We supply builders of spot-welding and handling lines, who fit a robot arm into their own cells and sell the cell to car plants. They need a six-axis floor-standing arm that carries a heavy welding gun or gripper to any point around its foot, three shifts a day. It stands among other machines in spatter, dust and coolant mist.

The builders run the arm from their own cabinet. They bring tool hoses up through the floor and want a free way for them along the axis on which the arm turns. If the control fails, the three large joints must be stopped mechanically at the ends of their travel, at full speed with the rated load. Motors, cable set and hand must be exchangeable with the robot on its floor.

This is a middle-priced product: price counts, but a stopped line costs the user more. We expect to sell 1,500 a year.

| Need | Target or limit |
|---|---|
| Payload | 210 kg, centred 240 mm beyond the tool face and 270 mm off its axis |
| Reach, floor axis to wrist centre | 2,700 mm |
| Turn about the floor axis | all round, no dead sector |
| Speed of the three large joints | at least 75°/s |
| Speed of the hand's joints | at least 90°/s; tool face 160°/s |
| Repeatability | ±0.15 mm |
| Running time before overhaul | 20,000 h |
| Mass | at most 1,500 kg |
| Foot with its connectors | within 1.3 m square |
| Free way for hoses | at least 60 mm across |
| Sealing | IP65 |
| Supply | 400 V three-phase, 22 kW |
| Tool face | ISO 9409-1-160-6-M10 |
| Floor plate | eight M24 on a 954 mm circle, in pairs 16° apart at the four corners |

## Design

**What 210 kg does at full reach**

I call the joints A1 (floor turn) to A6 (tool face). Reach splits into 350 mm from A1 to A2, a 1,250 mm link arm and a 1,100 mm forearm. The tool face stands 230 mm beyond the wrist centre, so the load's centre can lie √(470² + 270²) = 542 mm from it.

With the arm level, the load alone asks 2,060 N × 2.89 m = 6.0 kN m of A2. With the arm's own weight I estimate 9.9 kN m. This case sizes the shoulder, and every kilogram further out makes it worse.

**Holding up the shoulder**

| Option | Result at the limit | Verdict |
|---|---|---|
| Drive alone | 9.9 kN m ÷ 236 = 42 N m at a motor that holds 32 N m | fails |
| Counterweight on a 0.7 m tail | 4.0 kN m ÷ (9.81 × 0.7) = 580 kg | breaks the mass limit |
| Spring balancer | 22.6 kN × 179 mm = 4.0 kN m, for about 87 kg | chosen |

Three nested coil springs, 50 N/mm together, are squeezed as the link arm comes down. The barrel swings on trunnions between two steel cheeks.

**Where the hand's motors go**

Three motors of 12 kg near the wrist would be simple. Moved 1.2 m forward from the forearm's rear, they would add 36 × 9.81 × 1.2 = 420 N m at A3, which has almost nothing to spare. So they stay behind the elbow and drive three concentric shafts, Ø35, Ø25 and Ø12. The middle motor drives the inner shaft directly; belts drive the two tubes. At 21 N m peak a belt pulls 21 ÷ 0.0286 = 730 N of its 900 N.

In the wrist, mitre gears and two more belts carry the motion round to A5 and A6. The price is more gears and coupled axes: turning A4 moves A5 and A6 slightly, and the controller must correct it.

**Six drives against their loads**

All reducers are cycloidal. Motor torques leave out losses.

| Joint | Holding torque / reducer rating | Motor torque / standstill rating | Motor speed |
|---|---|---|---|
| A1 | no gravity torque | acceleration only | 2,900 rpm at 86°/s |
| A2 | 6.0 / 6.0 kN m | 25 / 32 N m | 3,300 at 84°/s |
| A3 | 4.3 / 4.4 kN m | 20 / 32 N m | 3,080 at 84°/s |
| A4 | 1.15 / 1.2 kN m | 5.8 / 10 N m | 3,280 at 100°/s |
| A5 | 1.15 / 1.2 kN m | 5.8 / 10 N m | 3,610 at 110°/s |
| A6 | 0.56 / 0.78 kN m | 4.0 / 10 N m | 4,260 at 184°/s |

The large motors run up to 3,400 rpm and the small ones to 4,500. A1's reducer also carries the tilting moment, about 12 kN m in work against 20. It is hollow, and a tube of 73 mm bore keeps its oil in and leaves the way for hoses.

**More than a turn, and still a stop**

A fixed stop for A1 always costs some of the circle. Instead a cam on the column pushes a loose crush block along a curved trough, 23° to each side, which allows ±185°.

| Joint | Energy at full speed | Crush element |
|---|---|---|
| A1 | 4.2 kJ | 90 kN × 63 mm = 5.7 kJ |
| A2 | 3.8 kJ | 118 kN × 39 mm = 4.6 kJ |
| A3 | 1.8 kJ | 57 kN × 39 mm = 2.2 kJ |

These energies assume that the drives are cut. At its peak, A2's motor would add 15 kN m × 39 ÷ 288 = 2.0 kJ, more than its pads have left.

A2's pads meet a Ø68 pin, 97 mm out of its socket: 118 kN × 97 mm ÷ 30,900 mm³ = 370 MPa, which tempered 42CrMo4 carries. The pads are renewed after a hit.

A3's Ø50 pin sits 150 mm deep in the forearm's aluminium. In a socket of 110 mm it would press on the mouth with 63.5 MPa, and the wall would reach an estimated 163 MPa in a full-speed hit, just below yield. At 150 mm the pressure is 57 kN ÷ (50 × 150 mm²) × (4 + 6 × 39 ÷ 150) = 42.3 MPa, and the wall sees 163 × 42.3 ÷ 63.5 = 109 MPa, two thirds of yield. The longer pin and boss weigh 1 kg more, which adds 9.81 N × 1.46 m = 14 N m to A2's 6.0 kN m, or 0.2%.

**Iron below the shoulder, aluminium above**

The link arm is a hollow box, about 270 × 230 mm at the waist with 18 mm walls. Some 7 kN m there gives about 6 MPa, so stiffness rules and not strength. In iron, the same walls would weigh 2.6 times as much on a shoulder that has no spare torque.

At 1,500 a year, sand casting suits the large hollow shapes. It asks for draft, cores held at their openings and 4 mm of stock on machined faces.

| Pieces | Material | Process |
|---|---|---|
| Base, column | ductile iron | sand cast, milled |
| Link arm, forearm, wrist body, swing housing, balancer housing | aluminium A356 | sand cast, milled |
| Wrist cover, junction boxes | aluminium A356 | gravity die cast |
| Wrist rear housing | aluminium 6061-T6 | turned |
| Long shafts | hardened shaft steel | sawn from ground stock, splines milled |
| Couplings, cross shafts, stop pins, tool flange | 42CrMo4 | turned |
| Balancer cheeks; motor plate and small plates | steel S355 | flame cut; laser cut |
| Cable cover, two halves | ABS | thermoformed |
| Gaskets | nitrile rubber | die cut |

Motors, reducers, bearings, mitre gears, pulleys, belts, seals and crush elements are bought.

**Cables that turn with the arm**

A 24 mm power trunk and a 20 mm data trunk lie one above the other in a rolling loop behind the conical cover. While A1 turns 370° the bend rolls only 370 × 244 ÷ 648 = 139°. Two conduits go on through the link arm to the forearm; no cable enters the wrist. The harness is one made-up set: the trunks' ends pass 76 × 40 mm windows, which split frames then close.

**Building it and taking it apart**

1. Build up the column with the A1 reducer, the A2 reducer, link arm and balancer; bolt the base on from below.
2. Fit the A1 and A2 motors and pin the balancer's rod.
3. Build the forearm with its shafts, plug in the finished wrist, add the motors and bolt the forearm to the link arm.
4. Pull in the harness, close the covers, fill with oil and zero each axis with a pin through its gauge cartridge.

The wrist comes off at twenty M8 screws, because its short shafts slide out of splined sleeves.

**Check against the brief**

| Target | Verdict |
|---|---|
| Payload at its centre | to be tested; in the worst pose, some 15° above level, A2 is estimated to need all of its rated 6.0 kN m, and A3 to A5 over 95% of theirs; weigh the arm first, as any excess needs a stronger balancer or larger reducers |
| Reach | met, 2,700 mm |
| Turn all round | met, 370° |
| Speeds | met: 84°/s, 100°/s and 184°/s at the slowest joint of each group |
| Mechanical stops | missed for now: the energy is met only with the drives cut, so the builders must confirm that their cabinet does this before contact, or the crush elements must grow; and a hit on A2's stop loads A1's bearings beyond their rating; the other bearings are to be tested |
| Repeatability, IP65 | to be tested |
| Spatter, coolant mist | not shown; the ABS cover and plastic conduits must be tried in both, and shielded if they suffer |
| 20,000 h | to be tested; the most loaded wrist bearing is estimated at 25,000 h, and the reducers' life must be worked out for a real work cycle |
| Mass | met; 1,250 kg is the budget, and the pieces add up to about 1,330 kg |
| Foot | met, 1,150 × 915 mm |
| Hose way | met, 73 mm |
| Supply | 400 V met; the ratings add up to 22.5 kW, so the cabinet must cap the sum |
| Tool face, floor plate | met: six M10 on 160 mm; eight Ø25 holes for M24 on 954 mm |
| Exchange on the floor | to be tested on the first robot |
| Price | not costed |

Weak spots, all still open; the model still has the present A1 reducer, with the stop and cable loop laid out round it:

- A hit on A2's stop puts 118 kN × 0.288 m = 34 kN m into A1's bearings, rated 20. Before release the supplier must vouch for this blow with the arm's weight on top, or A1 gets a heavier and dearer reducer with larger main bearings, and the stop and cable loop close round it are laid out anew.
- The trunks bend at 80 mm radius, 3.3 diameters of the larger. Their cores lie loose in the sleeve, but this needs a life test, and a wider loop if they break.
- The seats of the three large motors have only 0.02 mm of play and must be finished to gauge.
- Thick bosses on the castings may hold voids, so first castings are X-rayed.

design.py (build123d, millimetres) builds the pieces and their assembly, and ends with product, the parts list, where each made piece names the folder of its shop programs. Its other words: bodies: what moves as one, the first standing still; joins: how the copies of a body hold; joints: a tree, each at 0 in the pose drawn; flexible: thin and springy; stops: copies that meet at the end of a range; loops: pins that close a linkage; couples: gears, screws, belts and cables; followers: pushed along until they touch; springs: their two ends; cables: drawn only; order: each copy with the way it comes from, and how far; show: about six seconds of the product at work; stands: false if it is held, hung or bolted down; mounted: what a wall, door or bench holds; pushed: stays until it is moved on; yearly: how many are made in a year; spec: the ratings, loads, sizes and flows of such a product; drives: what moves each axis; tools: tool points with their payload. Part 1 of 5:

FILE: design.py
"""Six-axis floor robot, 210 kg at 2700 mm."""
import math
from functools import cache
from typing import NamedTuple

from build123d import *


UP, DOWN, NEAR, FAR, FORE, AFT = (0, 0, 1), (0, 0, -1), (0, -1, 0), (0, 1, 0), (1, 0, 0), (-1, 0, 0)
QUARTERS = (1, 1), (-1, 1), (-1, -1), (1, -1)
COARSE = {3: 0.5, 4: 0.7, 5: 0.8, 6: 1, 8: 1.25, 10: 1.5, 12: 1.75, 16: 2, 20: 2.5, 24: 3}
CLEARANCE = {3: 3.4, 4: 4.5, 5: 5.5, 6: 6.6, 8: 9, 10: 11, 12: 13.5, 16: 17.5, 20: 22}
HEADS = {3: (5.5, 2.5), 4: (7, 3), 5: (8.5, 4), 6: (10, 5), 8: (13, 6), 10: (16, 8), 12: (18, 10), 16: (24, 14), 20: (30, 17)}  # ISO 4762: head, key
STOCK = 4  # on the machined faces of castings
LEAD = 0.8  # lead-in of bores and spigots
BREAK = 0.4  # chamfer on cut edges that a hand meets
RING_LEAD = (2, 3.5)  # 30 degree lead-in of a bore that a main O-ring enters: across, deep
GAUGE_L, GAUGE_PIN, GAUGE_WAY, ZERO_Z = 14, 4, 9, 12  # a pin through an M8 cartridge finds a reamed hole in the other link: column ahead, link arm upright, forearm level, wrist straight
DOWELS = {6: 16, 10: 24}  # ISO 2338: diameter, length; half stands in each piece
# A dowel beside a spigot or a second dowel only clocks: its free half is a diamond, with the lands across the line of centres, and takes up 0.12 or more of their distance
DIAMONDS, DIAMOND_UNDER = {6: (1, 4.5), 10: (1.5, 8)}, 0.02  # land, width across the relief; the lands are f7
PLAY = 0.06  # off the diameter of a spigot or journal, and the gap of a bonded seat
SLIP = 0.02  # H7 bore of a keyed hub
CENTRED = 0.02  # off each spigot between a motor and its reducer; three of them leave A2's pinion 0.03 off centre at most
SNUG, SQUEEZE = 0.01, 0.8  # interference on the diameter: of a ball bearing, of a rubber seal
WASHER, MOTOR_WASHER = (6.4, 18, 1.6), (8.4, 16, 1.6)  # ISO 7093 M6, ISO 7089 M8
CLIPS = {12: (11.5, 1.1, 1, 15.4), 20: (19, 1.3, 1.2, 24.4), 25: (24, 1.3, 1.2, 27.5), 35: (34, 1.6, 1.5, 39)}  # DIN 471, and snap rings SW 25 and SW 35: groove, its width, thickness, outside
SPLINE_COUNT, SPLINE_W, SPLINE_PLAY = 6, 3, 0.05  # flank centred and greased; straight flanks, since hardened shafting is milled and not hobbed
SPLINE_SIZES = {12: (1.5, 9.75), 20: (1.2, 18), 25: (1.5, 22.5), 35: (1.5, 32.5)}  # depth of the shaft's grooves, bore of the hub
GASKET, GASKET_GAP = 1.5, 1.2  # flat rubber, free and screwed down
CORD, GROOVE_DEPTH, GROOVE_W, GROOVE_Z = 4, 3, 5.4, 10  # O-rings of the main reducers
SMALL_CORD, SMALL_DEPTH, SMALL_W = 2, 1.5, 2.65  # O-rings of the wrist
MOTOR_RING, PLATE_O_RING = (180, 2.5, 2, 3.2), (363, 3, 2.4)  # O-rings: bore, cord, depth and width of the recess


def facing(x, y, z, way):
    return Plane((x, y, z), x_dir=FAR if way[0] else FORE, z_dir=way)


def polar(r, angle):
    return r * math.cos(math.radians(angle)), r * math.sin(math.radians(angle))


def ring(d, count, start=None):
    return [polar(d / 2, (180 / count if start is None else start) + 360 * k / count) for k in range(count)]


def corners(w, h, u=0, v=0):
    return [(u + i * w / 2, v + j * h / 2) for i, j in QUARTERS]


class Seat(NamedTuple):
    """A machined round face or bore. Its plane lies on the floor and looks out of the metal; lead is the height of a chamfered mouth."""
    on: Plane
    d: float
    high: float
    inner: float = 0
    lead: float = 0
    at: tuple = ((0, 0),)
    journal: bool = False
    bevel: tuple = (LEAD, LEAD)


class Flat(NamedTuple):
    """A machined pad."""
    on: Plane
    length: float
    width: float
    high: float = STOCK


class Holes(NamedTuple):
    """Drilled or tapped holes that go in against the plane's normal."""
    on: Plane
    at: list
    d: float
    depth: float
    tapped: bool = False
    fine: float = 0

    @property
    def pitch(self):
        return self.fine or COARSE[self.d]

    @property
    def drill(self):
        return round(self.d - self.pitch + 0.01, 1) if self.tapped else self.d

    @property
    def drilled(self):
        return self.depth + 2 * self.pitch if self.tapped else self.depth

    def places(self, lift=0):
        return [self.on.location * Pos(u, v, lift) for u, v in self.at]


class Reducer(NamedTuple):
    """A cycloidal unit, its output face on z = 0 and its body below."""
    hub: float
    case: float
    flange: float
    length: float
    proud: float
    front: float
    thick: float
    sunk: float
    case_holes: tuple
    case_screw: int
    hub_holes: tuple
    hub_screw: int
    bore: float
    crank: float
    ratio: float
    face_ring: float = 0
    dowel: int = 0

    @property
    def back(self):
        return self.front + self.thick

    @property
    def hub_pin(self):
        return round(math.hypot(*self.hub_holes[0])), 0

    @property
    def case_pin(self):
        return round(math.hypot(*self.case_holes[0])), 0


class Motor(NamedTuple):
    """A servomotor, its flange face on z = 0 and its shaft above."""
    square: float
    length: float
    flange: float
    notch: float
    spigot: float
    circle: float
    screw: int
    shaft: float
    plugs: tuple

    @property
    def holes(self):
        return ring(self.circle, 4)


class Splines(NamedTuple):
    """Splines along z, on a shaft of that diameter."""
    d: float
    low: float
    high: float

    @property
    def depth(self):
        return SPLINE_SIZES[self.d][0]

    @property
    def bore(self):
        return SPLINE_SIZES[self.d][1]


def dowel_holes(on, d, *at, tight=False):
    """Reamed; a dowel is pressed into the tight one and slips into the other."""
    return Holes(on, list(at), d - SLIP if tight else d + SLIP, DOWELS[d] / 2 + 2)


# Axes
A2_OUT, A2_HIGH, LINK, DROP, REACH, FLANGE_OUT = 350, 750, 1250, 55, 1100, 230
SWIVEL, LEAN, RISE, ROLL = 50, 28, 14, -6
A1_RANGE, A2_RANGE, A3_RANGE, OVERRUN = 185, (-56, 90), (-119, 155), 1  # the buffers are met one degree past the controller's limits
LOAD_OUT, LOAD_OFF = 240, 270  # the rated load's centre, from the flange's face and from its axis

# Bought drives
POSTS = (60, 180, 300)
A1_GEAR = Reducer(330, 400, 480, 140, 12, 25, 40, 17, tuple(ring(440, 16)), 16, tuple(ring(270, 18)), 16, 110, 115, 45, 200)
A2_GEAR = Reducer(360, 430, 500, 150, 12, 22, 45, 17, tuple(ring(468, 20)), 16, tuple(polar(140, post + k * 12) for post in POSTS for k in range(-2, 3)), 16, 60, 95, 236, 320)
A3_GEAR = Reducer(236, 290, 350, 125, 12, 18, 30, 13, tuple(ring(322, 20)), 12, tuple(ring(190, 18)), 12, 50, 66, 220, 162, 10)
WRIST_GEAR = Reducer(140, 170, 202, 76, 8, 30, 14, 0, tuple(ring(186, 16)), 8, tuple(ring(100, 12)), 10, 44, 0, 197, dowel=6)  # A4 and A5
A6_GEAR = Reducer(124, 152, 184, 76, 8, 30, 14, 0, tuple(ring(168, 12)), 8, tuple(ring(78, 10)), 10, 44, 0, 140, dowel=6)
MAIN_MOTOR = Motor(190, 320, 18, 62, 180, 215, 12, 32, (40, 23))  # IEC 60072 flange FF215
WRIST_MOTOR = Motor(140, 180, 12, 47, 130, 165, 10, 24, (23, 23))  # IEC 60072 flange FF165
MAIN_SHAFT, PULLEY_SHAFT, SOCKET_DEPTH, PINION_SCREW = 58, 78, 30, 22
SOCKET_HIGH, PLUG_LONG, PLUG_THREADS = 18, 50, {23: 1, 40: 1.5}
A1_WHEEL, A1_PINION = 270, 60  # pitch circles of the centre gear and its pinion
A1_INPUT, A2_INPUT, A3_INPUT = (A1_PINION, 65, 50), (50, 73, 48), (45, 251, 45)  # pinions: gear, length from the motor's flange, neck
A3_JOURNAL = (52, 212, 229)  # the seal runs on a collar that is wider than the teeth's 49 mm tips: diameter, from, to

# Base
FOOT_R, FOOT_RIM, SHELF_R, SHELF_Z, FOOT_FLAT, BASE_WALL = 505, 30, 456, 105, 456, 17
PEDESTAL_R, PEDESTAL_TOP_R, A1_Z, BASE_PLATE = 225, 190, 200, 24
POCKET_R, POCKET_W, NOTCH_W, POCKET_Z, POCKET_ANGLES = 446, 210, 80, 32, (45, 135, 225, 315)
ANCHORS = [polar(477, a + k) for a in POCKET_ANGLES for k in (-8, 8)]  # M24 floor bolts
CONE_R, CONE_TOP_R, CONE_HIGH, CONE_SEAM, CONE_LIFT, SHEET = 446, 388, 217, 2, 0.5, 3  # in two halves
CONE_ANGLE = math.degrees(math.atan2(CONE_R - CONE_TOP_R, CONE_HIGH))
CONE_SCREW_Z, CONE_SCREW_ANGLES = 14, (-60, 0, 60, 120, 180, 240)
CONE_SCREW_R = CONE_R - CONE_SCREW_Z * (CONE_R - CONE_TOP_R) / CONE_HIGH
CONE_SCREW_FACES = [Plane(Rot(0, 0, a) * Pos(CONE_SCREW_R, 0, CONE_SCREW_Z) * Rot(0, 90 - CONE_ANGLE, 0)) for a in CONE_SCREW_ANGLES]
CONE_HOLES = [Holes(face, [(0, 0)], CLEARANCE[6], SHEET + 1) for face in CONE_SCREW_FACES[:3]]
LEDGE_X, LEDGE_W = -645, 440
BOX_X, BOX_Y, BOX_L, BOX_W, BOX_H, BOX_WALL, BOX_FLOOR, BOX_PAD, BOX_BOSS, BOX_WAY = -558, 105, 150, 200, 130, 5, 6, 3, 6, 62
BOX_PLACES = [Pos(BOX_X, -BOX_Y, SHELF_Z), Pos(BOX_X, BOX_Y, SHELF_Z) * Rot(0, 0, 180)]
BOX_FEET, LID_SCREWS, LID = [(58, 12), (-58, 12), (0, -70)], corners(BOX_L - 18, BOX_W - 18), 5
LID_TOP = BOX_H + GASKET_GAP + LID
SOCKET_SCREWS, SOCKET_CUT = corners(130, 32, 0, BOX_WAY), (112, 36)  # heavy-duty connector, size 24B
POWER_TRUNK, DATA_TRUNK, EARTH_LEAD, LUG_T, LUG_END = 24, 20, 5, 1.7, (18, 0, 2.75)
BOARD_L, BOARD_W, BOARD_T, BOARD_Y, BOARD_Z = 110, 112, 1.6, -22, 20
BOARD_HOLES = corners(BOARD_L - 10, BOARD_W - 10)
BOARD_HEADER, BOARD_INLET = (0, -44), (24, 46)
TUBE_D, TUBE_BORE, TUBE_SEAL, TUBE_TRACK = 85, 73, (85, 110, 12), 20  # the seal's track on the tube's end is hardened and plunge ground, to DIN 3760
SEAL_Z, SEAL_LEDGE = A1_Z - BASE_PLATE - STOCK, 6  # the tube's seal stands on a shoulder
# Trailing stop of A1: the column's cam pushes a crush block along a curved trough to its end. Stretched arm, rated load and rotor bring 4.2 kJ at full speed;
# the block's honeycomb folds at a steady 90 kN, and needs 47 of its 63 mm
STOP_R, STOP_Z, STOP_BLOCK, STOP_PLATE, STOP_TRAVEL, STOP_PLAY = 329, 285, (70, 130, 80), 20, 23, 1
TROUGH_Z, POST_RADII, POST_ANGLE, POST_WALL = 204, (281, 389), 41, 12
CAM_R, CAM_W, CAM_Z, CAM_ROOT, CAM_ROOT_Z, CAM_GAP = 331, 36, 228, 150, 300, 5
TROUGH_RADII = (STOP_R - STOP_BLOCK[0] / 2 - STOP_PLAY, math.hypot(STOP_R + STOP_BLOCK[0] / 2, STOP_BLOCK[1] / 2) + STOP_PLAY)
KEEPER_RADII, KEEPER_ANGLE, KEEPER_T, KEEPER_SCREWS = (357, POST_RADII[1]), 35, 4, [polar(381, 180 + a) for a in (-30, -10, 10, 30)]
A1_GAUGE, A1_GAUGE_Z = (-286, 0), STOP_Z + 7
# Behind the cover, shoes bind the trunks into an upright band that glides between pedestal and cover; its bend rolls through 139 degrees while A1 turns through 370
LOOP_INNER, LOOP_OUTER, LOOP_BEND, DRIVER_ANGLE = 244, 404, -42, 100
TRUNKS, SHOE_WALL, SHOE_L = {"Power": POWER_TRUNK, "Data": DATA_TRUNK}, 3, 16
LOOP_HEIGHTS = {"Power": SHOE_WALL + POWER_TRUNK / 2, "Data": SHOE_WALL + POWER_TRUNK + 1 + DATA_TRUNK / 2}  # above the shelf
OUTER_SHOES, INNER_SHOES = range(92, -21, -28), range(10, 101, 30)  # angles from the base's front
# The harness is one made-up set. The trunks' ends, a 34 mm wide insert and a 50-way socket, pass windows in the deck, in the end of the hollow stop post and in the boxes' floors,
# with the robot on its floor; split frames then close the windows and grip the trunks
CABLE_WINDOW, FRAME, FRAME_SCREWS, FRAME_WAYS = (76, 40), (100, 52, 17), corners(88, 38), {"Power": 20, "Data": -20}
POST_FACE = Plane(Rot(0, 0, 180 - POST_ANGLE) * Pos(sum(POST_RADII) / 2, -8, SHELF_Z + 34) * Rot(88, 0, 180))
BASE_FRAME_HOLES = Holes(POST_FACE, FRAME_SCREWS, 5, 11, True)
# Stops of A2 and A3: crush pads on the link arm meet a steel pin, and are renewed after a hit. With rated load at full speed, rotor and weight included, A2 brings 3.8 kJ and A3 1.8 kJ;
# the pads' honeycomb folds at a steady 118 and 57 kN, and needs 32 of its 39 mm
BUFFER_W, BUFFER_H, BUFFER_L, BUFFER_GRIP, BUFFER_SCREWS, GUSSET_TIP, GUSSET_ROOT = 56, 70, 70, 6, [(0, -20), (0, 20)], 24, 90
A2_PIN_D, A2_PIN_L, A2_SOCKET, A3_PIN_D, A3_PIN_L, A3_SOCKET = 68, 222, 90, 50, 220, 150  # A3's socket is deep, to spare the forearm's aluminium in a hit
BASE_TOP = [
    Seat(facing(0, 0, A1_Z, UP), A1_GEAR.hub, 8, 80, lead=8),
    Seat(facing(0, 0, SEAL_Z, UP), TUBE_SEAL[1], A1_Z - SEAL_Z, 80, lead=A1_Z - SEAL_Z),
    Flat(facing(-300, 0, STOP_Z, UP), 200, 540)]
BASE_SPOTS = Seat(facing(0, 0, POCKET_Z - 2, UP), 44, 2, at=ANCHORS)
BASE_UNDER = [Seat(facing(0, 0, 0, DOWN), 2 * FOOT_R + 20, STOCK, 780), Flat(facing(LEDGE_X + 100, 0, 0, DOWN), 240, LEDGE_W + 40),
              Seat(facing(0, 0, A1_Z - BASE_PLATE, DOWN), 28, STOCK, at=A1_GEAR.hub_holes)]
BASE_DRAINS = Holes(facing(0, 0, SHELF_Z, UP), ring(510, 12), 6.6, BASE_WALL + 2)
BASE_RING = Holes(facing(0, 0, A1_Z - BASE_PLATE, DOWN), A1_GEAR.hub_holes, CLEARANCE[16], BASE_PLATE + 1)
BASE_BOX_HOLES = Holes(facing(0, 0, SHELF_Z, UP), [tuple((box * Pos(*p)).position)[:2] for box in BOX_PLACES for p in BOX_FEET], 6, BASE_WALL + 3, True)
BASE_KEEPER_HOLES = Holes(facing(0, 0, STOP_Z, UP), KEEPER_SCREWS, 6, 11, True)
BASE_ZERO = Holes(facing(0, 0, STOP_Z, UP), [A1_GAUGE], GAUGE_PIN, 10)
BASE_PLUG = Holes(facing(PEDESTAL_TOP_R + 9, 0, A1_Z - 10, FORE), [(0, 0)], 16, 20, True, 1.5)  # drains A1, behind the front half of the cover
BASE_OIL_WAY = Holes(BASE_PLUG.on.offset(-BASE_PLUG.depth), [(0, 0)], 11, 127)
BASE_EARTH = Holes(facing(-464, -170, SHELF_Z, UP), [(0, 0)], 8, BASE_WALL + 3, True)
BASE_HOLES = [BASE_RING, BASE_BOX_HOLES, BASE_KEEPER_HOLES, BASE_FRAME_HOLES, BASE_PLUG, BASE_OIL_WAY, BASE_EARTH,
              Holes(facing(0, 0, POCKET_Z - 2, UP), ANCHORS, 25, POCKET_Z), Holes(facing(0, 0, POCKET_Z, UP), [polar(478, a) for a in POCKET_ANGLES], 16, POCKET_Z + 1),
              *[Holes(Plane(Pos(0, 0, SHELF_Z) * face.offset(-SHEET).location), [(0, 0)], 6, 12, True) for face in CONE_SCREW_FACES]]
BOX_FACES = [Flat(facing(0, 0, BOX_H, UP), BOX_L + 30, BOX_W + 30, 2)]
BOX_LID_HOLES = Holes(facing(0, 0, BOX_H, UP), LID_SCREWS, 5, 12, True)
LID_SOCKET_HOLES = Holes(facing(0, 0, LID_TOP, UP), SOCKET_SCREWS, 4, LID + 2, True)
BOX_FOOT_HOLES = Holes(facing(0, 0, BOX_FLOOR, UP), BOX_FEET, CLEARANCE[6], BOX_FLOOR + 1)
BOX_FRAME_HOLES = Holes(facing(0, BOX_WAY, BOX_FLOOR + BOX_PAD, UP), FRAME_SCREWS, 5, BOX_FLOOR + BOX_PAD + 2, True)
BOX_BOARD_HOLES = Holes(facing(0, BOARD_Y, BOARD_Z, UP), BOARD_HOLES, 3, 9, True)
BOX_EARTH = Holes(facing(58, 68, BOX_FLOOR + BOX_BOSS, UP).rotated((0, 0, -90)), [(0, 0)], 6, BOX_FLOOR + BOX_BOSS + 2, True)

# Column
LIP_R, LIP_Z, RIM_R, RIM_Z, DECK_Z, DECK, TOWER_WALL = 448, 326, 400, 438, 396, 18, 15
A1_SEAT_Z, A1_MOTOR_X, A1_MOTOR_Z = A1_Z + A1_GEAR.back, -(A1_WHEEL + A1_PINION) / 2, 408
TUBE_SEAT_Z = DECK_Z - DECK + 2
A2_Y, A2_RING_R, A2_WALL_Y, PLATE_Y, PLATE_D, PLATE_T, A2_OPENING = -102, 258, 56, 76, 370, 24, 318
A2_SEAT_Y = A2_Y + A2_GEAR.back
PLATE_CIRCLE, PLATE_PILOT = 345, PLATE_D - CENTRED
PLATE_SCREWS = ring(PLATE_CIRCLE, 12)
TOWER = [(-310, 250, 520, -215, -150, 3), (-240, 170, 680, -275, -136, 3), (-140, 150, 790, -322, -132, 3.5), (0, 150, 885, -345, -102, 4), (150, 170, 965, -345, -6, 4),
         (280, 250, 996, -325, 18, 4), (370, 395, 998, -292, 20, 3.5), (450, 505, 980, -240, 20, 3), (520, 566, 932, -178, 18, 3), (572, 636, 864, -124, 6, 2.5),
         (598, 715, 785, -66, -16, 2.5)]  # x, height from and to, depth from and to, fullness
WINDOW = (310, 748, 492, 428)  # centre, length and height
ANCHOR_X, ANCHOR_Y, ANCHOR_Z = A2_OUT - 686, -330, A2_HIGH - 120
CHEEK_Z, CHEEK_IN, CHEEK_T, CHEEK_BACK, CHEEK_FRONT, CHEEK_TOP = 498, 160, 40, -74, 200, 90
CHEEK_YS = [ANCHOR_Y + side * (CHEEK_IN + CHEEK_T / 2) for side in (-1, 1)]
CHEEK_SCREWS, CHEEK_GRIPS, CHEEK_PINS = [(-8, 0), (100, 0)], (56, 126), [(-44, 0), (140, 0)]
BRACKET = [(345, [(-372, -124), (-300, -290), (-130, -392), (40, -408), (40, -124)]), (432, [(-420, -122), (-420, -538), (-130, -538), (10, -396), (10, -122)]),
           (CHEEK_Z + STOCK, [(-420, -122), (-420, -538), (-122, -538), (-118, -440), (-118, -122)])]  # height, outline
SWEEP = [(334, [(-176, -350), (-166, -408), (84, -432), (134, -368)]), (377, [(-176, -360), (-166, -452), (6, -462), (62, -384)]),
         (430, [(-176, -390), (-166, -516), (-52, -510), (20, -388)]), (494, [(-176, -470), (-166, -532), (-112, -535), (-70, -450)])]  # the bracket's blend into the lip: height, outline
LEDGE_STEP, BRACKET_RIB, RIB_ANGLE = (-430, -196, -486, 436), [(400, 330), (444, 330, 4), (500, 420), (400, 420)], -124  # the near cheek's screws stand under a ledge: from, to, inner side, height
RIM_PAD, RIM_PAD_ANGLE = (24, 190, 88), -30  # flat for the rating plate
CRADLE = [(-460, 384, 161), (-380, 386, 161), (-300, 406, 161), (-140, 402, 161), (0, 398, 52), (110, 398, 30)]  # room for the balancer's swing: x, floor, width toward the near cheek
A2_STOP_R, A2_STOP_ANGLE, A2_BUFFER_R, A2_BOSS_D = 288, 210.5, 272, 116
A2_STOP, A2_REACH = polar(A2_STOP_R, A2_STOP_ANGLE), math.degrees(math.asin((BUFFER_L + A2_PIN_D / 2) / A2_STOP_R)) + OVERRUN
A2_GUSSETS = [(A2_STOP_ANGLE + end - side * A2_REACH, side) for end, side in zip(A2_RANGE, (1, -1))]  # on the link arm: the angle of its face, the way that it looks
A2_GAUGE_R, A2_GAUGE_ANGLE, A2_GAUGE_Y = 283, A2_GUSSETS[0][0] - 4, -85
A2_GAUGE = polar(A2_GAUGE_R, A2_GAUGE_ANGLE)
DRIVER_R, DRIVER_W, DRIVER_T, DRIVER_ZS, DRIVER_SCREWS = 243, 100, 5, (202, 316), [(-40, 296), (40, 296)]  # the plate that takes the cable loop along
DRIVER_FACE = Plane(Rot(0, 0, DRIVER_ANGLE) * facing(DRIVER_R, 0, 0, FORE).location)
CLIP_HEIGHT, CLIP_BAND, CLIP_EAR = 214, (15, 1), 9
EYE_BOSSES, EYE_BOSS_Z = [(236, 60), (250, 200), (380, 130)], 1010  # for lifting eyes; the casting rests on them while its underside is milled
FORK_PAD_Y, FORK_PAD_Z = 452, 398
JUNCTION_AT, ELBOW_AT, TOWER_WAY = (112, -90), (243, -278, 442), (100, 470)
SPOUT_L, SPOUT_FACE = 24, Plane(Pos(0, -39, 29) * Rot(75, 0, 0))  # the elbow's outlets look outward, so that the conduits bow round the swing of the balancer's lug
COLUMN_UNDER = [Seat(facing(0, 0, A1_SEAT_Z, DOWN), A1_GEAR.flange, STOCK, A1_GEAR.case - 10),
                Seat(facing(0, 0, A1_SEAT_Z + 26, DOWN), A1_GEAR.case, 26, A1_GEAR.case - 30, lead=26, bevel=RING_LEAD),
                Seat(facing(0, 0, TUBE_SEAT_Z, DOWN), TUBE_D + 15, 2, 60), Seat(facing(0, 0, DECK_Z + 1, DOWN), TUBE_D, DECK - 1, 60, lead=DECK - 1),
                *[Seat(facing(ANCHOR_X, y, CHEEK_Z - grip, DOWN), 32, high, at=CHEEK_SCREWS) for y, grip, high in zip(CHEEK_YS, CHEEK_GRIPS, (6, 46))]]
COLUMN_TOP = [Flat(facing(A1_MOTOR_X, 0, A1_MOTOR_Z, UP), 200, 200), Seat(facing(A1_MOTOR_X, 0, A1_MOTOR_Z - 6, UP), MAIN_MOTOR.spigot, 6, 50, lead=6),
              Seat(facing(A1_MOTOR_X, 0, A1_MOTOR_Z - MOTOR_RING[2], UP), MOTOR_RING[0] + 2 * MOTOR_RING[3], MOTOR_RING[2], 160),
              *[Flat(facing(ANCHOR_X + 66, y, CHEEK_Z, UP), 364, 80) for y in CHEEK_YS]]
COLUMN_NEAR = [Seat(facing(A2_OUT, A2_SEAT_Y, A2_HIGH, NEAR), 2 * A2_RING_R + 4, STOCK, A2_GEAR.case - 12),
               Seat(facing(A2_OUT, A2_SEAT_Y, A2_HIGH, NEAR), A2_BOSS_D + 30, STOCK, at=[A2_STOP]),
               Seat(facing(A2_OUT, A2_SEAT_Y + 26, A2_HIGH, NEAR), A2_GEAR.case, 26, A2_GEAR.case - 30, lead=26, bevel=RING_LEAD)]
COLUMN_SOCKET = Seat(facing(A2_OUT, A2_SEAT_Y + A2_SOCKET, A2_HIGH, NEAR), A2_PIN_D, A2_SOCKET, 44, lead=A2_SOCKET, at=[A2_STOP])
COLUMN_DATUM = Seat(facing(A2_OUT, PLATE_Y + 1, A2_HIGH, NEAR), A2_OPENING, PLATE_Y + 1 - A2_WALL_Y, A2_OPENING - 30)  # bored with the reducer's seat; the motor plate's seat is cut true to it
COLUMN_FAR = [Seat(facing(A2_OUT, PLATE_Y, A2_HIGH, FAR), PLATE_D, 8, A2_OPENING - 20, lead=8)]
COLUMN_PLATE_DOWEL = dowel_holes(COLUMN_FAR[0].on, 6, (PLATE_CIRCLE / 2, 0), tight=True)
COLUMN_PLUGS = [Holes(facing(0, 0, DECK_Z, UP), [(-30, -90), (30, -150)], 16, DECK + 4, True, 1.5),
                Holes(facing(A2_OUT, PLATE_Y + 8, A2_HIGH, FAR), [polar(200, a) for a in (75, 145, 215, 285)], 16, PLATE_Y + 12 - A2_WALL_Y, True, 1.5)]
COLUMN_DRAINS = Holes(facing(0, 0, DECK_Z, UP), [polar(r, a) for r in (304, 352) for a in (-62, -38, -20, 162, 171, 192)], 6.6, DECK + 2)
COLUMN_A1_RING = Holes(facing(0, 0, A1_SEAT_Z, DOWN), A1_GEAR.case_holes, 16, 31, True)
COLUMN_A2_RING = Holes(facing(A2_OUT, A2_SEAT_Y, A2_HIGH, NEAR), A2_GEAR.case_holes, 16, 31, True)
COLUMN_MOTOR_HOLES = Holes(facing(A1_MOTOR_X, 0, A1_MOTOR_Z, UP), MAIN_MOTOR.holes, 12, 20, True)
COLUMN_PLATE_HOLES = Holes(facing(A2_OUT, PLATE_Y, A2_HIGH, FAR), PLATE_SCREWS, 8, 23, True)
COLUMN_CHEEK_HOLES = [Holes(facing(ANCHOR_X, y, CHEEK_Z - grip, DOWN), CHEEK_SCREWS, CLEARANCE[16], grip + 1) for y, grip in zip(CHEEK_YS, CHEEK_GRIPS)]
COLUMN_EARTH = Holes(facing(150, -205, DECK_Z, UP).rotated((0, 0, 90)), [(0, 0)], 6, 12, True)
COLUMN_GAUGES = [Holes(facing(0, 0, A1_GAUGE_Z, DOWN), [A1_GAUGE], 8, GAUGE_L + 2, True), Holes(facing(A2_OUT, A2_GAUGE_Y, A2_HIGH, NEAR), [A2_GAUGE], 8, GAUGE_L + 2, True)]
COLUMN_GAUGE_WAY = Holes(facing(0, 0, DECK_Z, UP), [A1_GAUGE], GAUGE_WAY, DECK_Z - A1_GAUGE_Z - GAUGE_L - 4)
COLUMN_DOWELS = [dowel_holes(facing(ANCHOR_X, y, CHEEK_Z, UP), 10, *CHEEK_PINS, tight=True) for y in CHEEK_YS]
COLUMN_DRIVER_HOLES = Holes(DRIVER_FACE, DRIVER_SCREWS, 8, 14, True)
COLUMN_FRAME_HOLES = Holes(Plane(Rot(0, 0, DRIVER_ANGLE) * Plane((DRIVER_R + 31, 0, DECK_Z - DECK), x_dir=FAR, z_dir=DOWN).location), FRAME_SCREWS, 5, 11, True)
JUNCTION_SCREWS, JUNCTION_SIZE, CLAMP_SCREWS, CLAMP_SIZE, CONDUIT_D, CONDUIT_PITCH = [(0, -24), (0, 24)], (110, 86, 100), [(-44, 0), (44, 0)], (108, 44, 50), 34, 40
COLUMN_JUNCTION_HOLES = Holes(facing(*JUNCTION_AT, DECK_Z, UP), JUNCTION_SCREWS, 6, 12, True)
COLUMN_ELBOW_HOLES = Holes(facing(*ELBOW_AT, UP).rotated((0, 0, 20)), CLAMP_SCREWS, 6, 13, True)
COLUMN_FORK_HOLES = [Holes(on, ring(150, 2, 0), 16, 24, True) for on in (facing(-241, -544, 474, NEAR), facing(0, FORK_PAD_Y, FORK_PAD_Z, FAR))]  # for the fork-lift pockets
COLUMN_HOLES = [COLUMN_A1_RING, COLUMN_A2_RING, COLUMN_MOTOR_HOLES, COLUMN_PLATE_HOLES, *COLUMN_CHEEK_HOLES, COLUMN_EARTH, COLUMN_GAUGE_WAY, *COLUMN_GAUGES, *COLUMN_PLUGS, COLUMN_DRIVER_HOLES, COLUMN_FRAME_HOLES,
                COLUMN_JUNCTION_HOLES, COLUMN_ELBOW_HOLES, Holes(facing(0, 0, EYE_BOSS_Z, UP), EYE_BOSSES, 12, 18, True), *COLUMN_FORK_HOLES]

# Balancer: its frame has the trunnions' axis at the origin and the rod along x
PIN_X, PIN_Z, PIN_D = -182, -32, 30  # 184.7 from A2
BARREL_D, BARREL_WALL, BARREL_BACK, BARREL_FRONT, END_WALL, HEX_R, RIB, BAND_W, BAND_D = 290, 11, -150, 390, 22, 178, 20, 56, 314
TRUNNION_D, RACE_D, BUSH_D, END_COVER, END_SCREWS = 50, 60, 65, 15, ring(316, 6)
ROD_D, ROD_L, EYE_L, GUIDE_D, GUIDE_L, GUIDE_X, GUIDE_FLANGE, GUIDE_SCREWS = 45, 550, 75, 55, 70, BARREL_FRONT - 2, 5, ring(68, 4)
EYE_D, EYE_W, BALL_D, BALL_W, EYE_THREAD, EYE_SHANK, NUT_T = 73, 19, 40.7, 22, 30, (45, 110), 15  # rod end ISO 12240-4 series E, size 30
PISTON_D, PISTON_T, PISTON_HUB, PISTON_WEB, ROD_FOOT = 256, 22, 24, 14, 12
OUTER_SPRING, INNER_SPRING, CORE_SPRING = (250, 21, 8, 780), (180, 17, 11, 710), (132, 13, 14.5, 670)  # outside, wire, active coils, free length: 50 N/mm together, with the coil gaps of EN 13906 at full stroke
CORE_STEP, SPRING_GUIDE, SPRING_SEAT = 8, (100, 3, 210), (100, 254, 3)  # a tube on the piston keeps the core spring straight: outside, wall, length; a steel washer lies under the springs' front ends
LIFT_R = 162  # where the flanks of the band's lugs stand square to the drill
NOSE_BEVEL = 24  # the top corner clears the link arm on its rear buffer
BARREL_REAR = [Seat(facing(BARREL_BACK, 0, 0, AFT), 2 * HEX_R + 8, STOCK, BARREL_D - 40)]
BARREL_NOSE = [Seat(facing(BARREL_FRONT - GUIDE_L - 1, 0, 0, FORE), GUIDE_D, GUIDE_L + 1, 30, lead=GUIDE_L - 1), Seat(facing(GUIDE_X, 0, 0, FORE), 84, BARREL_FRONT - GUIDE_X, 50)]
BARREL_GUIDE_HOLES = Holes(facing(GUIDE_X, 0, 0, FORE), GUIDE_SCREWS, 5, 13, True)
BARREL_SIDES = [[Seat(facing(0, way[1] * (CHEEK_IN + CHEEK_T), 0, way), TRUNNION_D + 10, STOCK),
                 Seat(facing(0, way[1] * (CHEEK_IN - 0.3), 0, way), RACE_D + 32, CHEEK_T + 0.3, TRUNNION_D - PLAY, journal=True)] for way in (NEAR, FAR)]
BARREL_VENTS = Holes(facing(BARREL_FRONT, 0, 0, FORE), ring(138, 4), 6.6, END_WALL + 2)
BARREL_LIFTS = Holes(facing(14, -RIB / 2 - 8, 0, NEAR), corners(30, 2 * LIFT_R), 6.6, RIB + 18)  # hold the housing while it is milled
BARREL_END_HOLES = Holes(facing(BARREL_BACK, 0, 0, AFT), END_SCREWS, 12, 24, True)

# Link arm: A2 at the origin, A3 up z
LINK_OUT, LINK_PARTING, LINK_WALL, LINK_EDGE, HUB_R, HEAD_R = -392, -275, 18, 28, 222, 156
HUB_Y, HUB_FLOOR_Y, A3_Y, HEAD_Y, HEAD_FLOOR_Y = A2_Y + 7, -142, -233, -226, -264
LINK_FRONT = [(202, 160), (174, 360), (146, 620), (134, 940), (138, 1100)]
LINK_REAR = [(-142, 1140), (-128, 930), (-125, 600), (-129, 340), (-154, 215), (-202, 95)]
LINK_INSIDE = [(HUB_Y - 22, 240), (-160, 560), (-215, 900), (HEAD_Y - 8, 1085)]
LOWER_MOUTH, UPPER_MOUTH = [(-400, 36), (-312, -55), (-172, -235)], [(-400, 1130), (-365, 1260), (-282, 1415)]
ARCH, LUG_R, LUG_IN, FORK = [(-158, -66), (-84, -6), (10, 42), (120, 40), (200, 4)], 46, -268, 56
DIMPLE_CENTRE, DIMPLE_R, DIMPLE_EDGE = (-224, -320, 285), 120, 8  # a dimple in the rear wall takes the balancer's top corner while the rear pad of A2 folds
PADS, PAD_SIZE, BOSSES, BOSS_D, PAD_HIGH = [(30, 190), (0, 1062)], (146, 52), corners(160, 160, 4, 600), 32, 12
A2_BUFFER_Y, A3_BUFFER_Y = HUB_Y - 2 - BUFFER_H / 2, -193
A3_STOP_R, A3_STOP_ANGLE, A3_BUFFER_R, A3_BUFFER_W, A3_BOSS_D, A3_EAR_FLANK, A3_EAR_DEPTH = 213, 8, 210, 40, 92, 25, 98
A3_STOP, A3_REACH = polar(A3_STOP_R, A3_STOP_ANGLE), math.degrees(math.asin((BUFFER_L + A3_PIN_D) / 2 / A3_STOP_R)) + OVERRUN  # a pad's middle is tangent to the pin's way
A3_RIB_Y, A3_RIB_ENDS = A3_BUFFER_Y + BUFFER_H / 2, [((90 + A3_STOP_ANGLE - end - side * A3_REACH) % 360, side) for end, side in zip(A3_RANGE, (-1, 1))]  # a curved rib on the inner side carries the pads
ELBOW_RING, WRIST_RING = (168, 212, 5), (76, 124, 5)  # hard steel under the heads of the output screws of A3 and A4: bore, outside, thickness


def pad_face(angle, side, r, y, z=0):
    """The face that a buffer pad stands on, at a radius from an axis along y."""
    return Plane(Pos(0, 0, z) * Rot(0, -angle, 0) * facing(r, y, 0, (0, 0, side)).location)


A2_PAD_HOLES = [Holes(pad_face(*at, A2_BUFFER_R, A2_BUFFER_Y), BUFFER_SCREWS, 6, 16, True) for at in A2_GUSSETS]
A3_PAD_HOLES = [Holes(pad_face(*at, A3_BUFFER_R, A3_BUFFER_Y, LINK).offset(-BUFFER_L / 2), BUFFER_SCREWS, 6, 16, True) for at in A3_RIB_ENDS]
LINK_DOWEL = dowel_holes(facing(0, A3_Y, LINK, FAR), A3_GEAR.dowel, A3_GEAR.hub_pin, tight=True)
COLLAR_EAR, COLLAR_SCREWS = 12, [(-50, 0), (50, 0)]
LINK_COLLAR_HOLES = Holes(facing(-16, -312, 1138, NEAR), COLLAR_SCREWS, 6, 15, True)  # in two posts
LINK_INNER = [Seat(facing(0, HUB_Y, 0, FAR), 2 * HUB_R + 30, STOCK, A2_GEAR.hub - 20), Seat(facing(0, A2_Y, 0, FAR), A2_GEAR.hub, 7 + STOCK, 210, lead=7),
              Seat(facing(0, HEAD_Y, LINK, FAR), 2 * HEAD_R + 10, STOCK, A3_GEAR.hub - 20), Seat(facing(0, A3_Y, LINK, FAR), A3_GEAR.hub, 7 + STOCK, 140, lead=7),
              Flat(facing(-38, A3_RIB_Y, LINK - 200, FAR), 190, 100)]
PIN_SEAT = Seat(facing(PIN_X, LUG_IN + 2, PIN_Z, NEAR), PIN_D, LUG_IN + 2 - LINK_OUT - 10, lead=LUG_IN + 2 - LINK_OUT - 10)
LINK_OUTER = [Seat(facing(PIN_X, LINK_OUT + 10, PIN_Z, NEAR), 64, 14), Seat(facing(0, HEAD_FLOOR_Y + 2, LINK, NEAR), 214, 2, 166)]
LINK_PLUGS = [Holes(facing(0, HUB_FLOOR_Y, 0, NEAR), [(70, 20)], 16, A2_Y - HUB_FLOOR_Y, True, 1.5), Holes(facing(0, HEAD_FLOOR_Y - 6, LINK, NEAR), [(0, 0)], 16, A3_Y - HEAD_FLOOR_Y + 6, True, 1.5)]
LINK_A2_RING = Holes(facing(0, A2_Y, 0, FAR), A2_GEAR.hub_holes, 16, 27, True)
LINK_A3_RING = Holes(facing(0, HEAD_FLOOR_Y + 2, LINK, NEAR), A3_GEAR.hub_holes, CLEARANCE[12], A3_Y - HEAD_FLOOR_Y)
PIN_GROOVE = (25, 10, 11)  # diameter, width, its middle below the head
PIN_LOCK = Holes(facing(PIN_X, LINK_OUT + 10 + PIN_GROOVE[2], PIN_Z - LUG_R, DOWN), [(0, 0)], 8, LUG_R - PIN_D / 2 + 4, True)
LINK_EARTH = Holes(Plane((0, HUB_FLOOR_Y, 60), x_dir=DOWN, z_dir=NEAR), [(0, 0)], 6, 12, True)
LINK_GAUGE_WAY = Holes(facing(0, A2_BUFFER_Y - BUFFER_H / 2, 0, NEAR), [A2_GAUGE], GAUGE_WAY, 40)
LINK_ZEROS = [Holes(facing(0, A2_BUFFER_Y + BUFFER_H / 2, 0, FAR), [(A2_GAUGE[0], -A2_GAUGE[1])], GAUGE_PIN, 32), Holes(facing(0, A3_RIB_Y, LINK - A3_BUFFER_R, FAR), [(0, 0)], GAUGE_PIN, 10)]
LINK_HOLES = [LINK_A2_RING, LINK_A3_RING, *LINK_PLUGS, PIN_LOCK, LINK_EARTH, LINK_GAUGE_WAY, *A2_PAD_HOLES, *A3_PAD_HOLES, LINK_COLLAR_HOLES,
              Holes(facing(0, LINK_OUT - PAD_HIGH, 0, NEAR), [(x + k * 40, z) for x, z in PADS for k in (-1, 0, 1)] + BOSSES, 8, 16, True),
              Holes(facing(0, LINK_OUT, 104, NEAR), [(-74, 0), (138, 0)], 8, LINK_WALL + 3, True)]

# Forearm: A3 at the origin, the wrist along x
ARM_BACK, ARM_FRONT, ARM_COLLAR, ARM_BAND, ARM_D, ARM_WALL, ARM_SPIGOT, MOTOR_PITCH, MOTOR_WALL = -210, 650, 520, 590, 232, 12, 180, 160, 16
FOREARM = [(ARM_BACK - STOCK, -300, 190, 94, 6), (-120, -288, 188, 106, 5), (0, -258, 168, 116, 4), (120, -220, 128, 119, 3.2), (250, -190, 92, 118, 2.6), (400, -175, 70, 116, 2.2), (ARM_COLLAR + 12, -169, 59, 114, 2)]  # x, bottom, top, half width, fullness
A3_SEAT_Y, A3_RING_R, A3_POT_Y, A3_MOTOR_Y, A3_SEAL = A3_Y + A3_GEAR.back, 186, -103, 126, (A3_JOURNAL[0], 68, 8)
BULKHEAD, TUBE_BEARING = (-126, -106), (35, 62, 14)  # bearing 6007
TUBE_BEARING_X, TUBE_CAP, TUBE_CAP_SCREWS, TUBE_CAP_NIP = BULKHEAD[0] + 1, (55, 90, 3), ring(78, 4, 45), 0.2  # a steel ring clamps its outer ring, which stands so far proud: bore, outside, thickness
MOTOR_ZS = [-DROP - MOTOR_PITCH, -DROP + MOTOR_PITCH, -DROP]  # A4, A5, A6
HATCH_X, HATCH_Y, HATCH_T, HATCH_SIZE, HATCH_WAY = -168, 112, 3, (78, 400), (44, 350)
HATCH_SCREWS = [(i * 31, k * 186) for i in (-1, 1) for k in (-1, 0, 1)]
MOTOR_SLIDE, MOTOR_OFFER = 3, 10  # the outer wrist motors slide on M8 screws to tighten the belts, and are offered up further in to enter them
A3_GAUGE, A3_GAUGE_Y, A3_EAR_Y = polar(A3_BUFFER_R, 270), A3_RIB_Y + 7, A3_RIB_Y + 4
CLAMP_PAD = Plane(Pos(202, -116, 120) * Rot(0, 48, 0))  # the conduits leave their clamp outside the sweep of the link arm's rib
ARM_JUNCTION, ARM_JUNCTION_HIGH = facing(230, 50, 114, UP), 64
FIN, FIN_Y, FIN_T = [(-204, 160), (-126, 244), (-100, 236), (-60, 160)], -42, 22
WRIST_CIRCLE = 216
WRIST_SCREWS = ring(WRIST_CIRCLE, 20)
ARM_NEAR = [Seat(facing(0, A3_SEAT_Y, 0, NEAR), 2 * A3_RING_R + 8, STOCK, A3_GEAR.case - 20), Seat(facing(0, A3_SEAT_Y + 21, 0, NEAR), A3_GEAR.case, 21, A3_GEAR.case - 30, lead=21, bevel=RING_LEAD),
            Seat(facing(0, A3_POT_Y + 10, 0, NEAR), A3_SEAL[1], 10, 30, lead=10), Seat(facing(0, A3_GAUGE_Y, 0, NEAR), 26, 2, at=[A3_GAUGE])]
ARM_SOCKET = Seat(facing(0, A3_EAR_Y + A3_SOCKET, 0, NEAR), A3_PIN_D, A3_SOCKET, 30, lead=A3_SOCKET, at=[A3_STOP])
ARM_FAR = [Flat(facing(0, A3_MOTOR_Y, 0, FAR), 220, 220), Seat(facing(0, A3_MOTOR_Y - 6, 0, FAR), MAIN_MOTOR.spigot, 6, 150, lead=6), Flat(facing(HATCH_X, HATCH_Y, -DROP, FAR), 96, 420)]
ARM_REAR = [Flat(facing(ARM_BACK, 0, -DROP, AFT), 210, 510),
            *[Seat(facing(ARM_BACK + MOTOR_WALL + 1, 0, z, AFT), WRIST_MOTOR.spigot + MOTOR_SLIDE * (z != -DROP), MOTOR_WALL + 1, 110, lead=MOTOR_WALL + 1) for z in MOTOR_ZS],
            Seat(facing(TUBE_BEARING_X + TUBE_CAP_NIP, 0, -DROP, AFT), TUBE_CAP[1] + 2, 2, 44),
            Seat(facing(TUBE_BEARING_X + TUBE_BEARING[2], 0, -DROP, AFT), TUBE_BEARING[1] - SNUG, TUBE_BEARING[2], 30, lead=TUBE_BEARING[2] - TUBE_CAP_NIP)]
ARM_CAP_HOLES = Holes(ARM_REAR[-2].on, TUBE_CAP_SCREWS, 5, 21, True)
ARM_NOSE = [Seat(facing(ARM_FRONT, 0, -DROP, FORE), ARM_D + 20, STOCK, 150), Seat(facing(ARM_FRONT - 8, 0, -DROP, FORE), ARM_SPIGOT, 8, 150, lead=8)]
ARM_VENTS = Holes(facing(BULKHEAD[0], 0, -DROP, AFT), ring(104, 4), 6.6, 22)
ARM_PLUGS = Holes(facing(0, A3_POT_Y + 14, 0, FAR), ring(130, 2, 0), 16, 18, True, 1.5)
ARM_A3_RING = Holes(facing(0, A3_SEAT_Y, 0, NEAR), A3_GEAR.case_holes, 12, 26, True)
ARM_MOTOR_HOLES = Holes(facing(0, A3_MOTOR_Y, 0, FAR), MAIN_MOTOR.holes, 12, 20, True)
ARM_WRIST_MOTOR_HOLES = [Holes(facing(ARM_BACK, 0, z, AFT), WRIST_MOTOR.holes, WRIST_MOTOR.screw if z == -DROP else 8, MOTOR_WALL + 3, True) for z in MOTOR_ZS]
ARM_WRIST_RING = Holes(facing(ARM_FRONT, 0, -DROP, FORE), WRIST_SCREWS, 8, 19, True)
ARM_DOWEL = dowel_holes(ARM_WRIST_RING.on, 6, (WRIST_CIRCLE / 2, 0), tight=True)
ARM_HATCH_HOLES = Holes(facing(HATCH_X, HATCH_Y, -DROP, FAR), HATCH_SCREWS, 5, 12, True)
ARM_FILLERS = [Holes(Plane(Rot(0, -a, 0) * facing(A3_RING_R, A3_SEAT_Y + 27, 0, FORE).location), [(0, 0)], 16, 41, True, 1.5) for a in (108, 252)]  # fill and drain A3
ARM_EARTH = Holes(Plane((260, 128, -20), x_dir=UP, z_dir=FAR), [(0, 0)], 6, 12, True)
ARM_GAUGE = Holes(facing(0, A3_GAUGE_Y, 0, NEAR), [A3_GAUGE], 8, GAUGE_L + 5, True)

ARM_CLAMP_HOLES = Holes(CLAMP_PAD, CLAMP_SCREWS, 6, 13, True)
ARM_JUNCTION_HOLES = Holes(ARM_JUNCTION, JUNCTION_SCREWS, 6, 12, True)
ARM_HOLES = [ARM_PLUGS, ARM_CAP_HOLES, ARM_A3_RING, ARM_MOTOR_HOLES, *ARM_WRIST_MOTOR_HOLES, ARM_WRIST_RING, ARM_HATCH_HOLES, ARM_EARTH, ARM_GAUGE, ARM_CLAMP_HOLES, ARM_JUNCTION_HOLES]

# Wrist: its centre at the origin, A4 and A6 along x, A5 along y
WRIST_BACK, A4_X, HOUSING_FLANGE, NECK_D, A4_SEAL = ARM_FRONT - REACH, -424, 28, 202, (35, 47, 7)
BODY_BACK = A4_X + WRIST_GEAR.back
A5_Y, A6_X, DRUM_D, DRUM_NEAR, NOSE_D, NOSE_X, THROAT_D = 112, 200, 202, -70, 190, 98, 136
FLUTE_D, FLUTE_L, NECK_FLUTES_X, A5_GAUGE_R, A5_GAUGE_Y = 18, 24, -348, 96, 93
DRUM_SEAT_Y, NOSE_SEAT_X = A5_Y - WRIST_GEAR.back, A6_X - A6_GEAR.back
FORK_NEAR, FORK_FAR, FORK_OUT, CROTCH_X, CROTCH_GAP, PILOT_D, A5_RANGE = -73, 117, 140, -140, 103, WRIST_GEAR.hub / 2, 125
COVER_Y, COVER_HIGH, COVER_WALL, COVER_R, COVER_BACK_R, COVER_BACK_X, POCKET_FLOOR_Y, RIM_W = -128, 33, 7, 90, 84, -220, -86, 20
WRIST_BODY = [(BODY_BACK + 30, -99, 99, -99, 99, 2), (-300, -97, 97, -112, 106, 2.4), (-240, -93, 93, -128, 108, 2.9), (-160, -88, 88, -138, 108, 3.4), (-80, -80, 80, -141, 108, 4), (-5, -64, 64, -141, 108, 5)]  # x, height, depth, fullness
COVER_SCREWS = [(x, side * z) for side in (-1, 1) for x, z in ((-10, 79), (-75, 77), (-140, 76), (-205, 74), (-266, 57))] + [polar(79, a) for a in (-46, 0, 46)] + [(-294, 0)]
APEX_5, APEX_6 = -244, -179  # where the cross shafts meet the drive shafts
MITRE_MODULE, MITRE_TEETH, MITRE_TOE, MITRE_BACK = 2, 24, 17, 38
SHAFT_NOSE = MITRE_TOE - 2  # a shaft without a head stands out of its gear, which closes the keyway
SLEEVE_D, SLEEVE_FLANGE, SLEEVE_END, SLEEVE_FLATS = 56, 80, 92, 62
SLEEVE_SCREWS, TRUNNION_SCREWS = [polar(34, a) for a in (60, 120, 240, 300)], ring(68, 6)
CROSS_BEARING, GEAR_BEARING, TIP_BEARING, SWING_BEARING = (20, 42, 12), (20, 52, 15), (12, 24, 6), (80, 100, 10)  # 6004, 6304 NR, 6901, 61816
SNAP_D, SNAP_IN, SNAP_T, RETAINER_D, RETAINER_T, RETAINER_SCREWS = 57.9, 2.46, 1.12, 80, 3, ring(68, 4)  # ISO 464 snap ring of the 6304 NR, and the plate that holds it
SWING_BEARING_Z, TIP_X, CAP_L = 77, -144, 7
WEB_X, WEB_YS, WEB_LIP = APEX_6 - MITRE_TOE + 4, (-12, 14), 2  # a web in the gear room holds a needle bearing at the toe of A6's mitre pinion
# Three long shafts stay in the forearm; splined sleeves on their ends slip over the wrist's three short ones. Outside, bore, from, to in the forearm
SHAFT_4, SHAFT_5, SHAFT_6 = (35, 28, -148, 499), (25, 15, -190, 530), (12, 0, -235, 561)
INPUT_4, INPUT_5, INPUT_6 = (35, 22, 608, REACH + A4_X), (20, 14, 584, REACH + APEX_5 - SHAFT_NOSE), (12, 0, 563, REACH + TIP_X)
ENGAGED, ENGAGED_5, ENGAGED_4 = 18, 21, 24  # A4 enters first, then A5, then A6; at peak torque the flanks bear 31 MPa on A6 and 18 on A5
ENGAGED_PULLEY = 13  # the A5 axle's pulley is splined too, and the rest of its short bore is a pilot
SLEEVE_PILOT, SPLINE_SPARE, SHAFT_LEAD = 10, 2, 0.5
NEEDLE_12, NEEDLE_20, NEEDLE_DEPTH = (12, 16, 14), (20, 26, 16), 150
RING_12, RING_20, CROSS_SEAL, CROSS_SEAL_Z, SLEEVE_RING_Z = (12, 16, 3), (20, 26, 4), (20, 35, 7), 59, 58  # lip seals between and round the shafts
CROSS_TRACK = (19.9, MITRE_BACK + CROSS_BEARING[2] + 1, CROSS_SEAL_Z + 3)  # DIN 3760 track, hardened and plunge ground; it lies under the seats, so the bearings pass over it: diameter, from, to
AXLE_ENDS, STUB_BEARING_X, STUB_END = (-153, 80), 80, 165
PULLEY_TEETH, BELT_PITCH, BELT_W, PULLEY_W, PULLEY_HUB, CROSS_HUB, AXLE_HUB, A4_HUB, OUTER_BELT = 36, 5, 15, 19, 8, 7, 10, 16, 25  # 5MGT
PULLEY_SCREW = 2.5  # from the teeth's end to the set screw
PULLEY_BEARING, PULLEY_BEARING_X = (25, 42, 9), TUBE_BEARING_X - A4_HUB - PULLEY_W  # 61905, in the A4 pulley; it locates the A5 tube between two snap rings
PULLEYS = {"Cross pulley": (20, 27, CROSS_HUB, False, False, None), "Quill pulley": (20, 27, CROSS_HUB, True, False, None), "Axle pulley": (12, 27, AXLE_HUB, True, True, CROSS_BEARING),
           "A4 pulley": (35, 48, A4_HUB, True, True, PULLEY_BEARING), "A5 pulley": (25, 38, PULLEY_HUB, True, True, None),
           "Motor pulley": (24, 38, PULLEY_HUB, False, True, None)}  # bore, hub across, hub long, flanges, set screw, the ball bearing in it
PULLEY_R = PULLEY_TEETH * BELT_PITCH / 2 / math.pi - 0.57
BELT_BACK, BELT_DIP, ROLLER_D, ROLLER_HUB, ROLLER_THROW, ROLLER_GRIP = 1.75, 15, 42, 22, 4, 14  # eccentric rollers press the wrist's belts in
BELT_SLACK = 2  # the wrist's belts are so much longer than their straight way, and slide on loose; the rollers stand at half their travel
ROLLER_Z, ROLLER_Y = PULLEY_R + BELT_BACK - BELT_DIP + ROLLER_D / 2, 1 - SLEEVE_END - CROSS_HUB
ROLLERS = {"A5": (-142, ROLLER_Y - OUTER_BELT), "A6": (-105, ROLLER_Y)}
KEY_L, KEYS = 20, {12: (4, 4, 2.5), 20: (5, 3, 1.9), 24: (8, 7, 4), 25: (5, 3, 1.9), 32: (10, 8, 5), 35: (5, 3, 1.9)}  # DIN 6885, a smaller low key on 20, 25 and 35 for the tubes' thin walls: width, height, depth in the shaft
GEAR_KEY, GEAR_SCREW, GEAR_HUB = (MITRE_TOE + MITRE_BACK) / 2, MITRE_BACK - 6, 34
A6_PINION_KEY = GEAR_KEY - 1.5  # its keyway keeps off the circlip's groove
A5_RETAINER_X, A6_RETAINER_X = APEX_5 - MITRE_BACK - GEAR_BEARING[2] + SNAP_IN, STUB_BEARING_X + GEAR_BEARING[2] - SNAP_IN
TOOL_D, TOOL_WAIST, TOOL_BACK, TOOL_RIM, TOOL_RECESS, TOOL_CIRCLE = 200, 188, 180, 16, (100, 8), 160  # ISO 9409-1-160-6-M10
TOOL_GRIP, TOOL_BORE = 11, 40
HOUSING_RING = Holes(facing(0, 0, HOUSING_FLANGE, UP), WRIST_SCREWS, CLEARANCE[8], HOUSING_FLANGE + 1)
HOUSING_HUB_RING = Holes(facing(0, 0, -6, DOWN), WRIST_GEAR.hub_holes, CLEARANCE[10], A4_X - WRIST_BACK + 7)
HOUSING_GAUGE = Holes(facing(NECK_D / 2, 0, A4_X - WRIST_BACK + ZERO_Z, FORE), [(0, 0)], 8, GAUGE_L + 3, True)
HOUSING_DOWELS = [dowel_holes(facing(0, 0, A4_X - WRIST_BACK, UP).rotated((0, 0, 180)), 6, WRIST_GEAR.hub_pin, tight=True), dowel_holes(facing(0, 0, 0, DOWN), 6, *ARM_DOWEL.at)]
BODY_REAR = [Seat(facing(BODY_BACK, 0, 0, AFT), NECK_D + 24, STOCK, 130), Seat(facing(BODY_BACK + 34, 0, 0, AFT), WRIST_GEAR.case, 34, WRIST_GEAR.hub, lead=34),
             Seat(facing(APEX_5 - MITRE_BACK + 3, 0, 0, AFT), GEAR_BEARING[1] - SNUG, 21, 30),
             Seat(facing(A5_RETAINER_X, 0, 0, AFT), RETAINER_D + 2, 6, 40), Seat(facing(A5_RETAINER_X + SNAP_T, 0, 0, AFT), SNAP_D + 0.6, SNAP_T, 40)]
BODY_FRONT = [Seat(facing(TIP_X - TIP_BEARING[2], 0, 0, FORE), TIP_BEARING[1] - SNUG, TIP_BEARING[2] + CAP_L, lead=TIP_BEARING[2] + CAP_L), Seat(facing(TIP_X - TIP_BEARING[2] - 5, 0, 0, FORE), 20.5, 5)]
BODY_NEEDLE_SEAT = Seat(facing(WEB_X + WEB_LIP, 0, 0, FORE), NEEDLE_12[1], TIP_X + CAP_L - WEB_X - WEB_LIP)
BODY_NEEDLE_WAYS = [Seat(facing(x, 0, 0, FORE), d, TIP_X + CAP_L - x) for x, d in ((WEB_X - 2, NEEDLE_12[0] + 1.5), (WEB_X + WEB_LIP + NEEDLE_12[2] + 2, NEEDLE_12[1] + 0.5))]
BODY_NEAR = [Flat(facing(-107, COVER_Y, 0, NEAR), 420, 200), Seat(facing(0, POCKET_FLOOR_Y, 0, NEAR), 82, STOCK, 40, at=[(APEX_5, 0), (APEX_6, 0)]),
             Seat(facing(0, 0.5 - SWING_BEARING_Z, 0, NEAR), SWING_BEARING[1] - SNUG, 13.5, 70, lead=13.5),
             *[Seat(facing(x + ROLLER_THROW, y, ROLLER_Z, NEAR), 26, 3) for x, y in ROLLERS.values()]]
BODY_SLEEVES = Seat(facing(0, POCKET_FLOOR_Y + 47, 0, NEAR), SLEEVE_D, 47, 30, lead=47, at=[(APEX_5, 0), (APEX_6, 0)])
BODY_HUB = Seat(facing(0, A5_Y, 0, NEAR), 122, STOCK)
BODY_FAR = [Seat(facing(0, FORK_OUT, 0, FAR), 126, STOCK + 2), Seat(facing(0, A5_Y - 5, 0, FAR), PILOT_D, FORK_OUT - A5_Y + 5, 30, lead=FORK_OUT - A5_Y + 5),
            Seat(facing(-A5_GAUGE_R, FORK_OUT - 2, 0, FAR), 18, 4)]
BODY_GAUGE = Holes(BODY_FAR[2].on, [(0, 0)], 8, GAUGE_L + 2, True)
BODY_ZERO = Holes(BODY_GAUGE.on, [(0, 0)], GAUGE_PIN, FORK_OUT - A5_GAUGE_Y)
BODY_PLUG_FACES = Seat(facing(-232, 120, 0, FAR), 26, 12, at=[(0, -26), (0, 26)])  # with the wrist level, oil goes in at the upper up to its edge; rolled down, it drains at both
BODY_PLUGS = Holes(BODY_PLUG_FACES.on, BODY_PLUG_FACES.at, 16, 18, True, 1.5)
BODY_RETAINER_HOLES = Holes(facing(A5_RETAINER_X, 0, 0, AFT), RETAINER_SCREWS, 5, 16, True)
BODY_ROLLER_HOLES = {axis: Holes(facing(x, y, ROLLER_Z, NEAR), [(ROLLER_THROW, 0)], 6, 13, True) for axis, (x, y) in ROLLERS.items()}
BODY_A4_RING = Holes(facing(BODY_BACK, 0, 0, AFT), WRIST_GEAR.case_holes, 8, 19, True)
BODY_DOWEL = dowel_holes(BODY_A4_RING.on, 6, WRIST_GEAR.case_pin, tight=True)
BODY_A5_RING = Holes(facing(0, FORK_OUT, 0, FAR), WRIST_GEAR.hub_holes, CLEARANCE[10], FORK_OUT - A5_Y + 1)
BODY_COVER_HOLES = Holes(facing(0, COVER_Y, 0, NEAR), COVER_SCREWS, 6, 14, True)
BODY_SLEEVE_HOLES = [Holes(facing(x, POCKET_FLOOR_Y, 0, NEAR), SLEEVE_SCREWS, 5, 12, True) for x in (APEX_5, APEX_6)]
BODY_BUFFER_HOLES = [Holes(Plane(Rot(0, side * A5_RANGE, 0) * facing(128, 0, -side * CROTCH_GAP, (0, 0, side)).location), [(0, 0)], 6, 10, True) for side in (-1, 1)]
BODY_HOLES = [BODY_A4_RING, BODY_A5_RING, BODY_COVER_HOLES, *BODY_SLEEVE_HOLES, *BODY_BUFFER_HOLES, BODY_GAUGE, BODY_PLUGS, BODY_RETAINER_HOLES, *BODY_ROLLER_HOLES.values()]
SWING_FAR = [Seat(facing(0, DRUM_SEAT_Y, 0, FAR), DRUM_D + 3, NOSE_D / 2 - DRUM_SEAT_Y, 130), Seat(facing(0, DRUM_SEAT_Y - 34, 0, FAR), WRIST_GEAR.case, 34, WRIST_GEAR.hub, lead=34)]
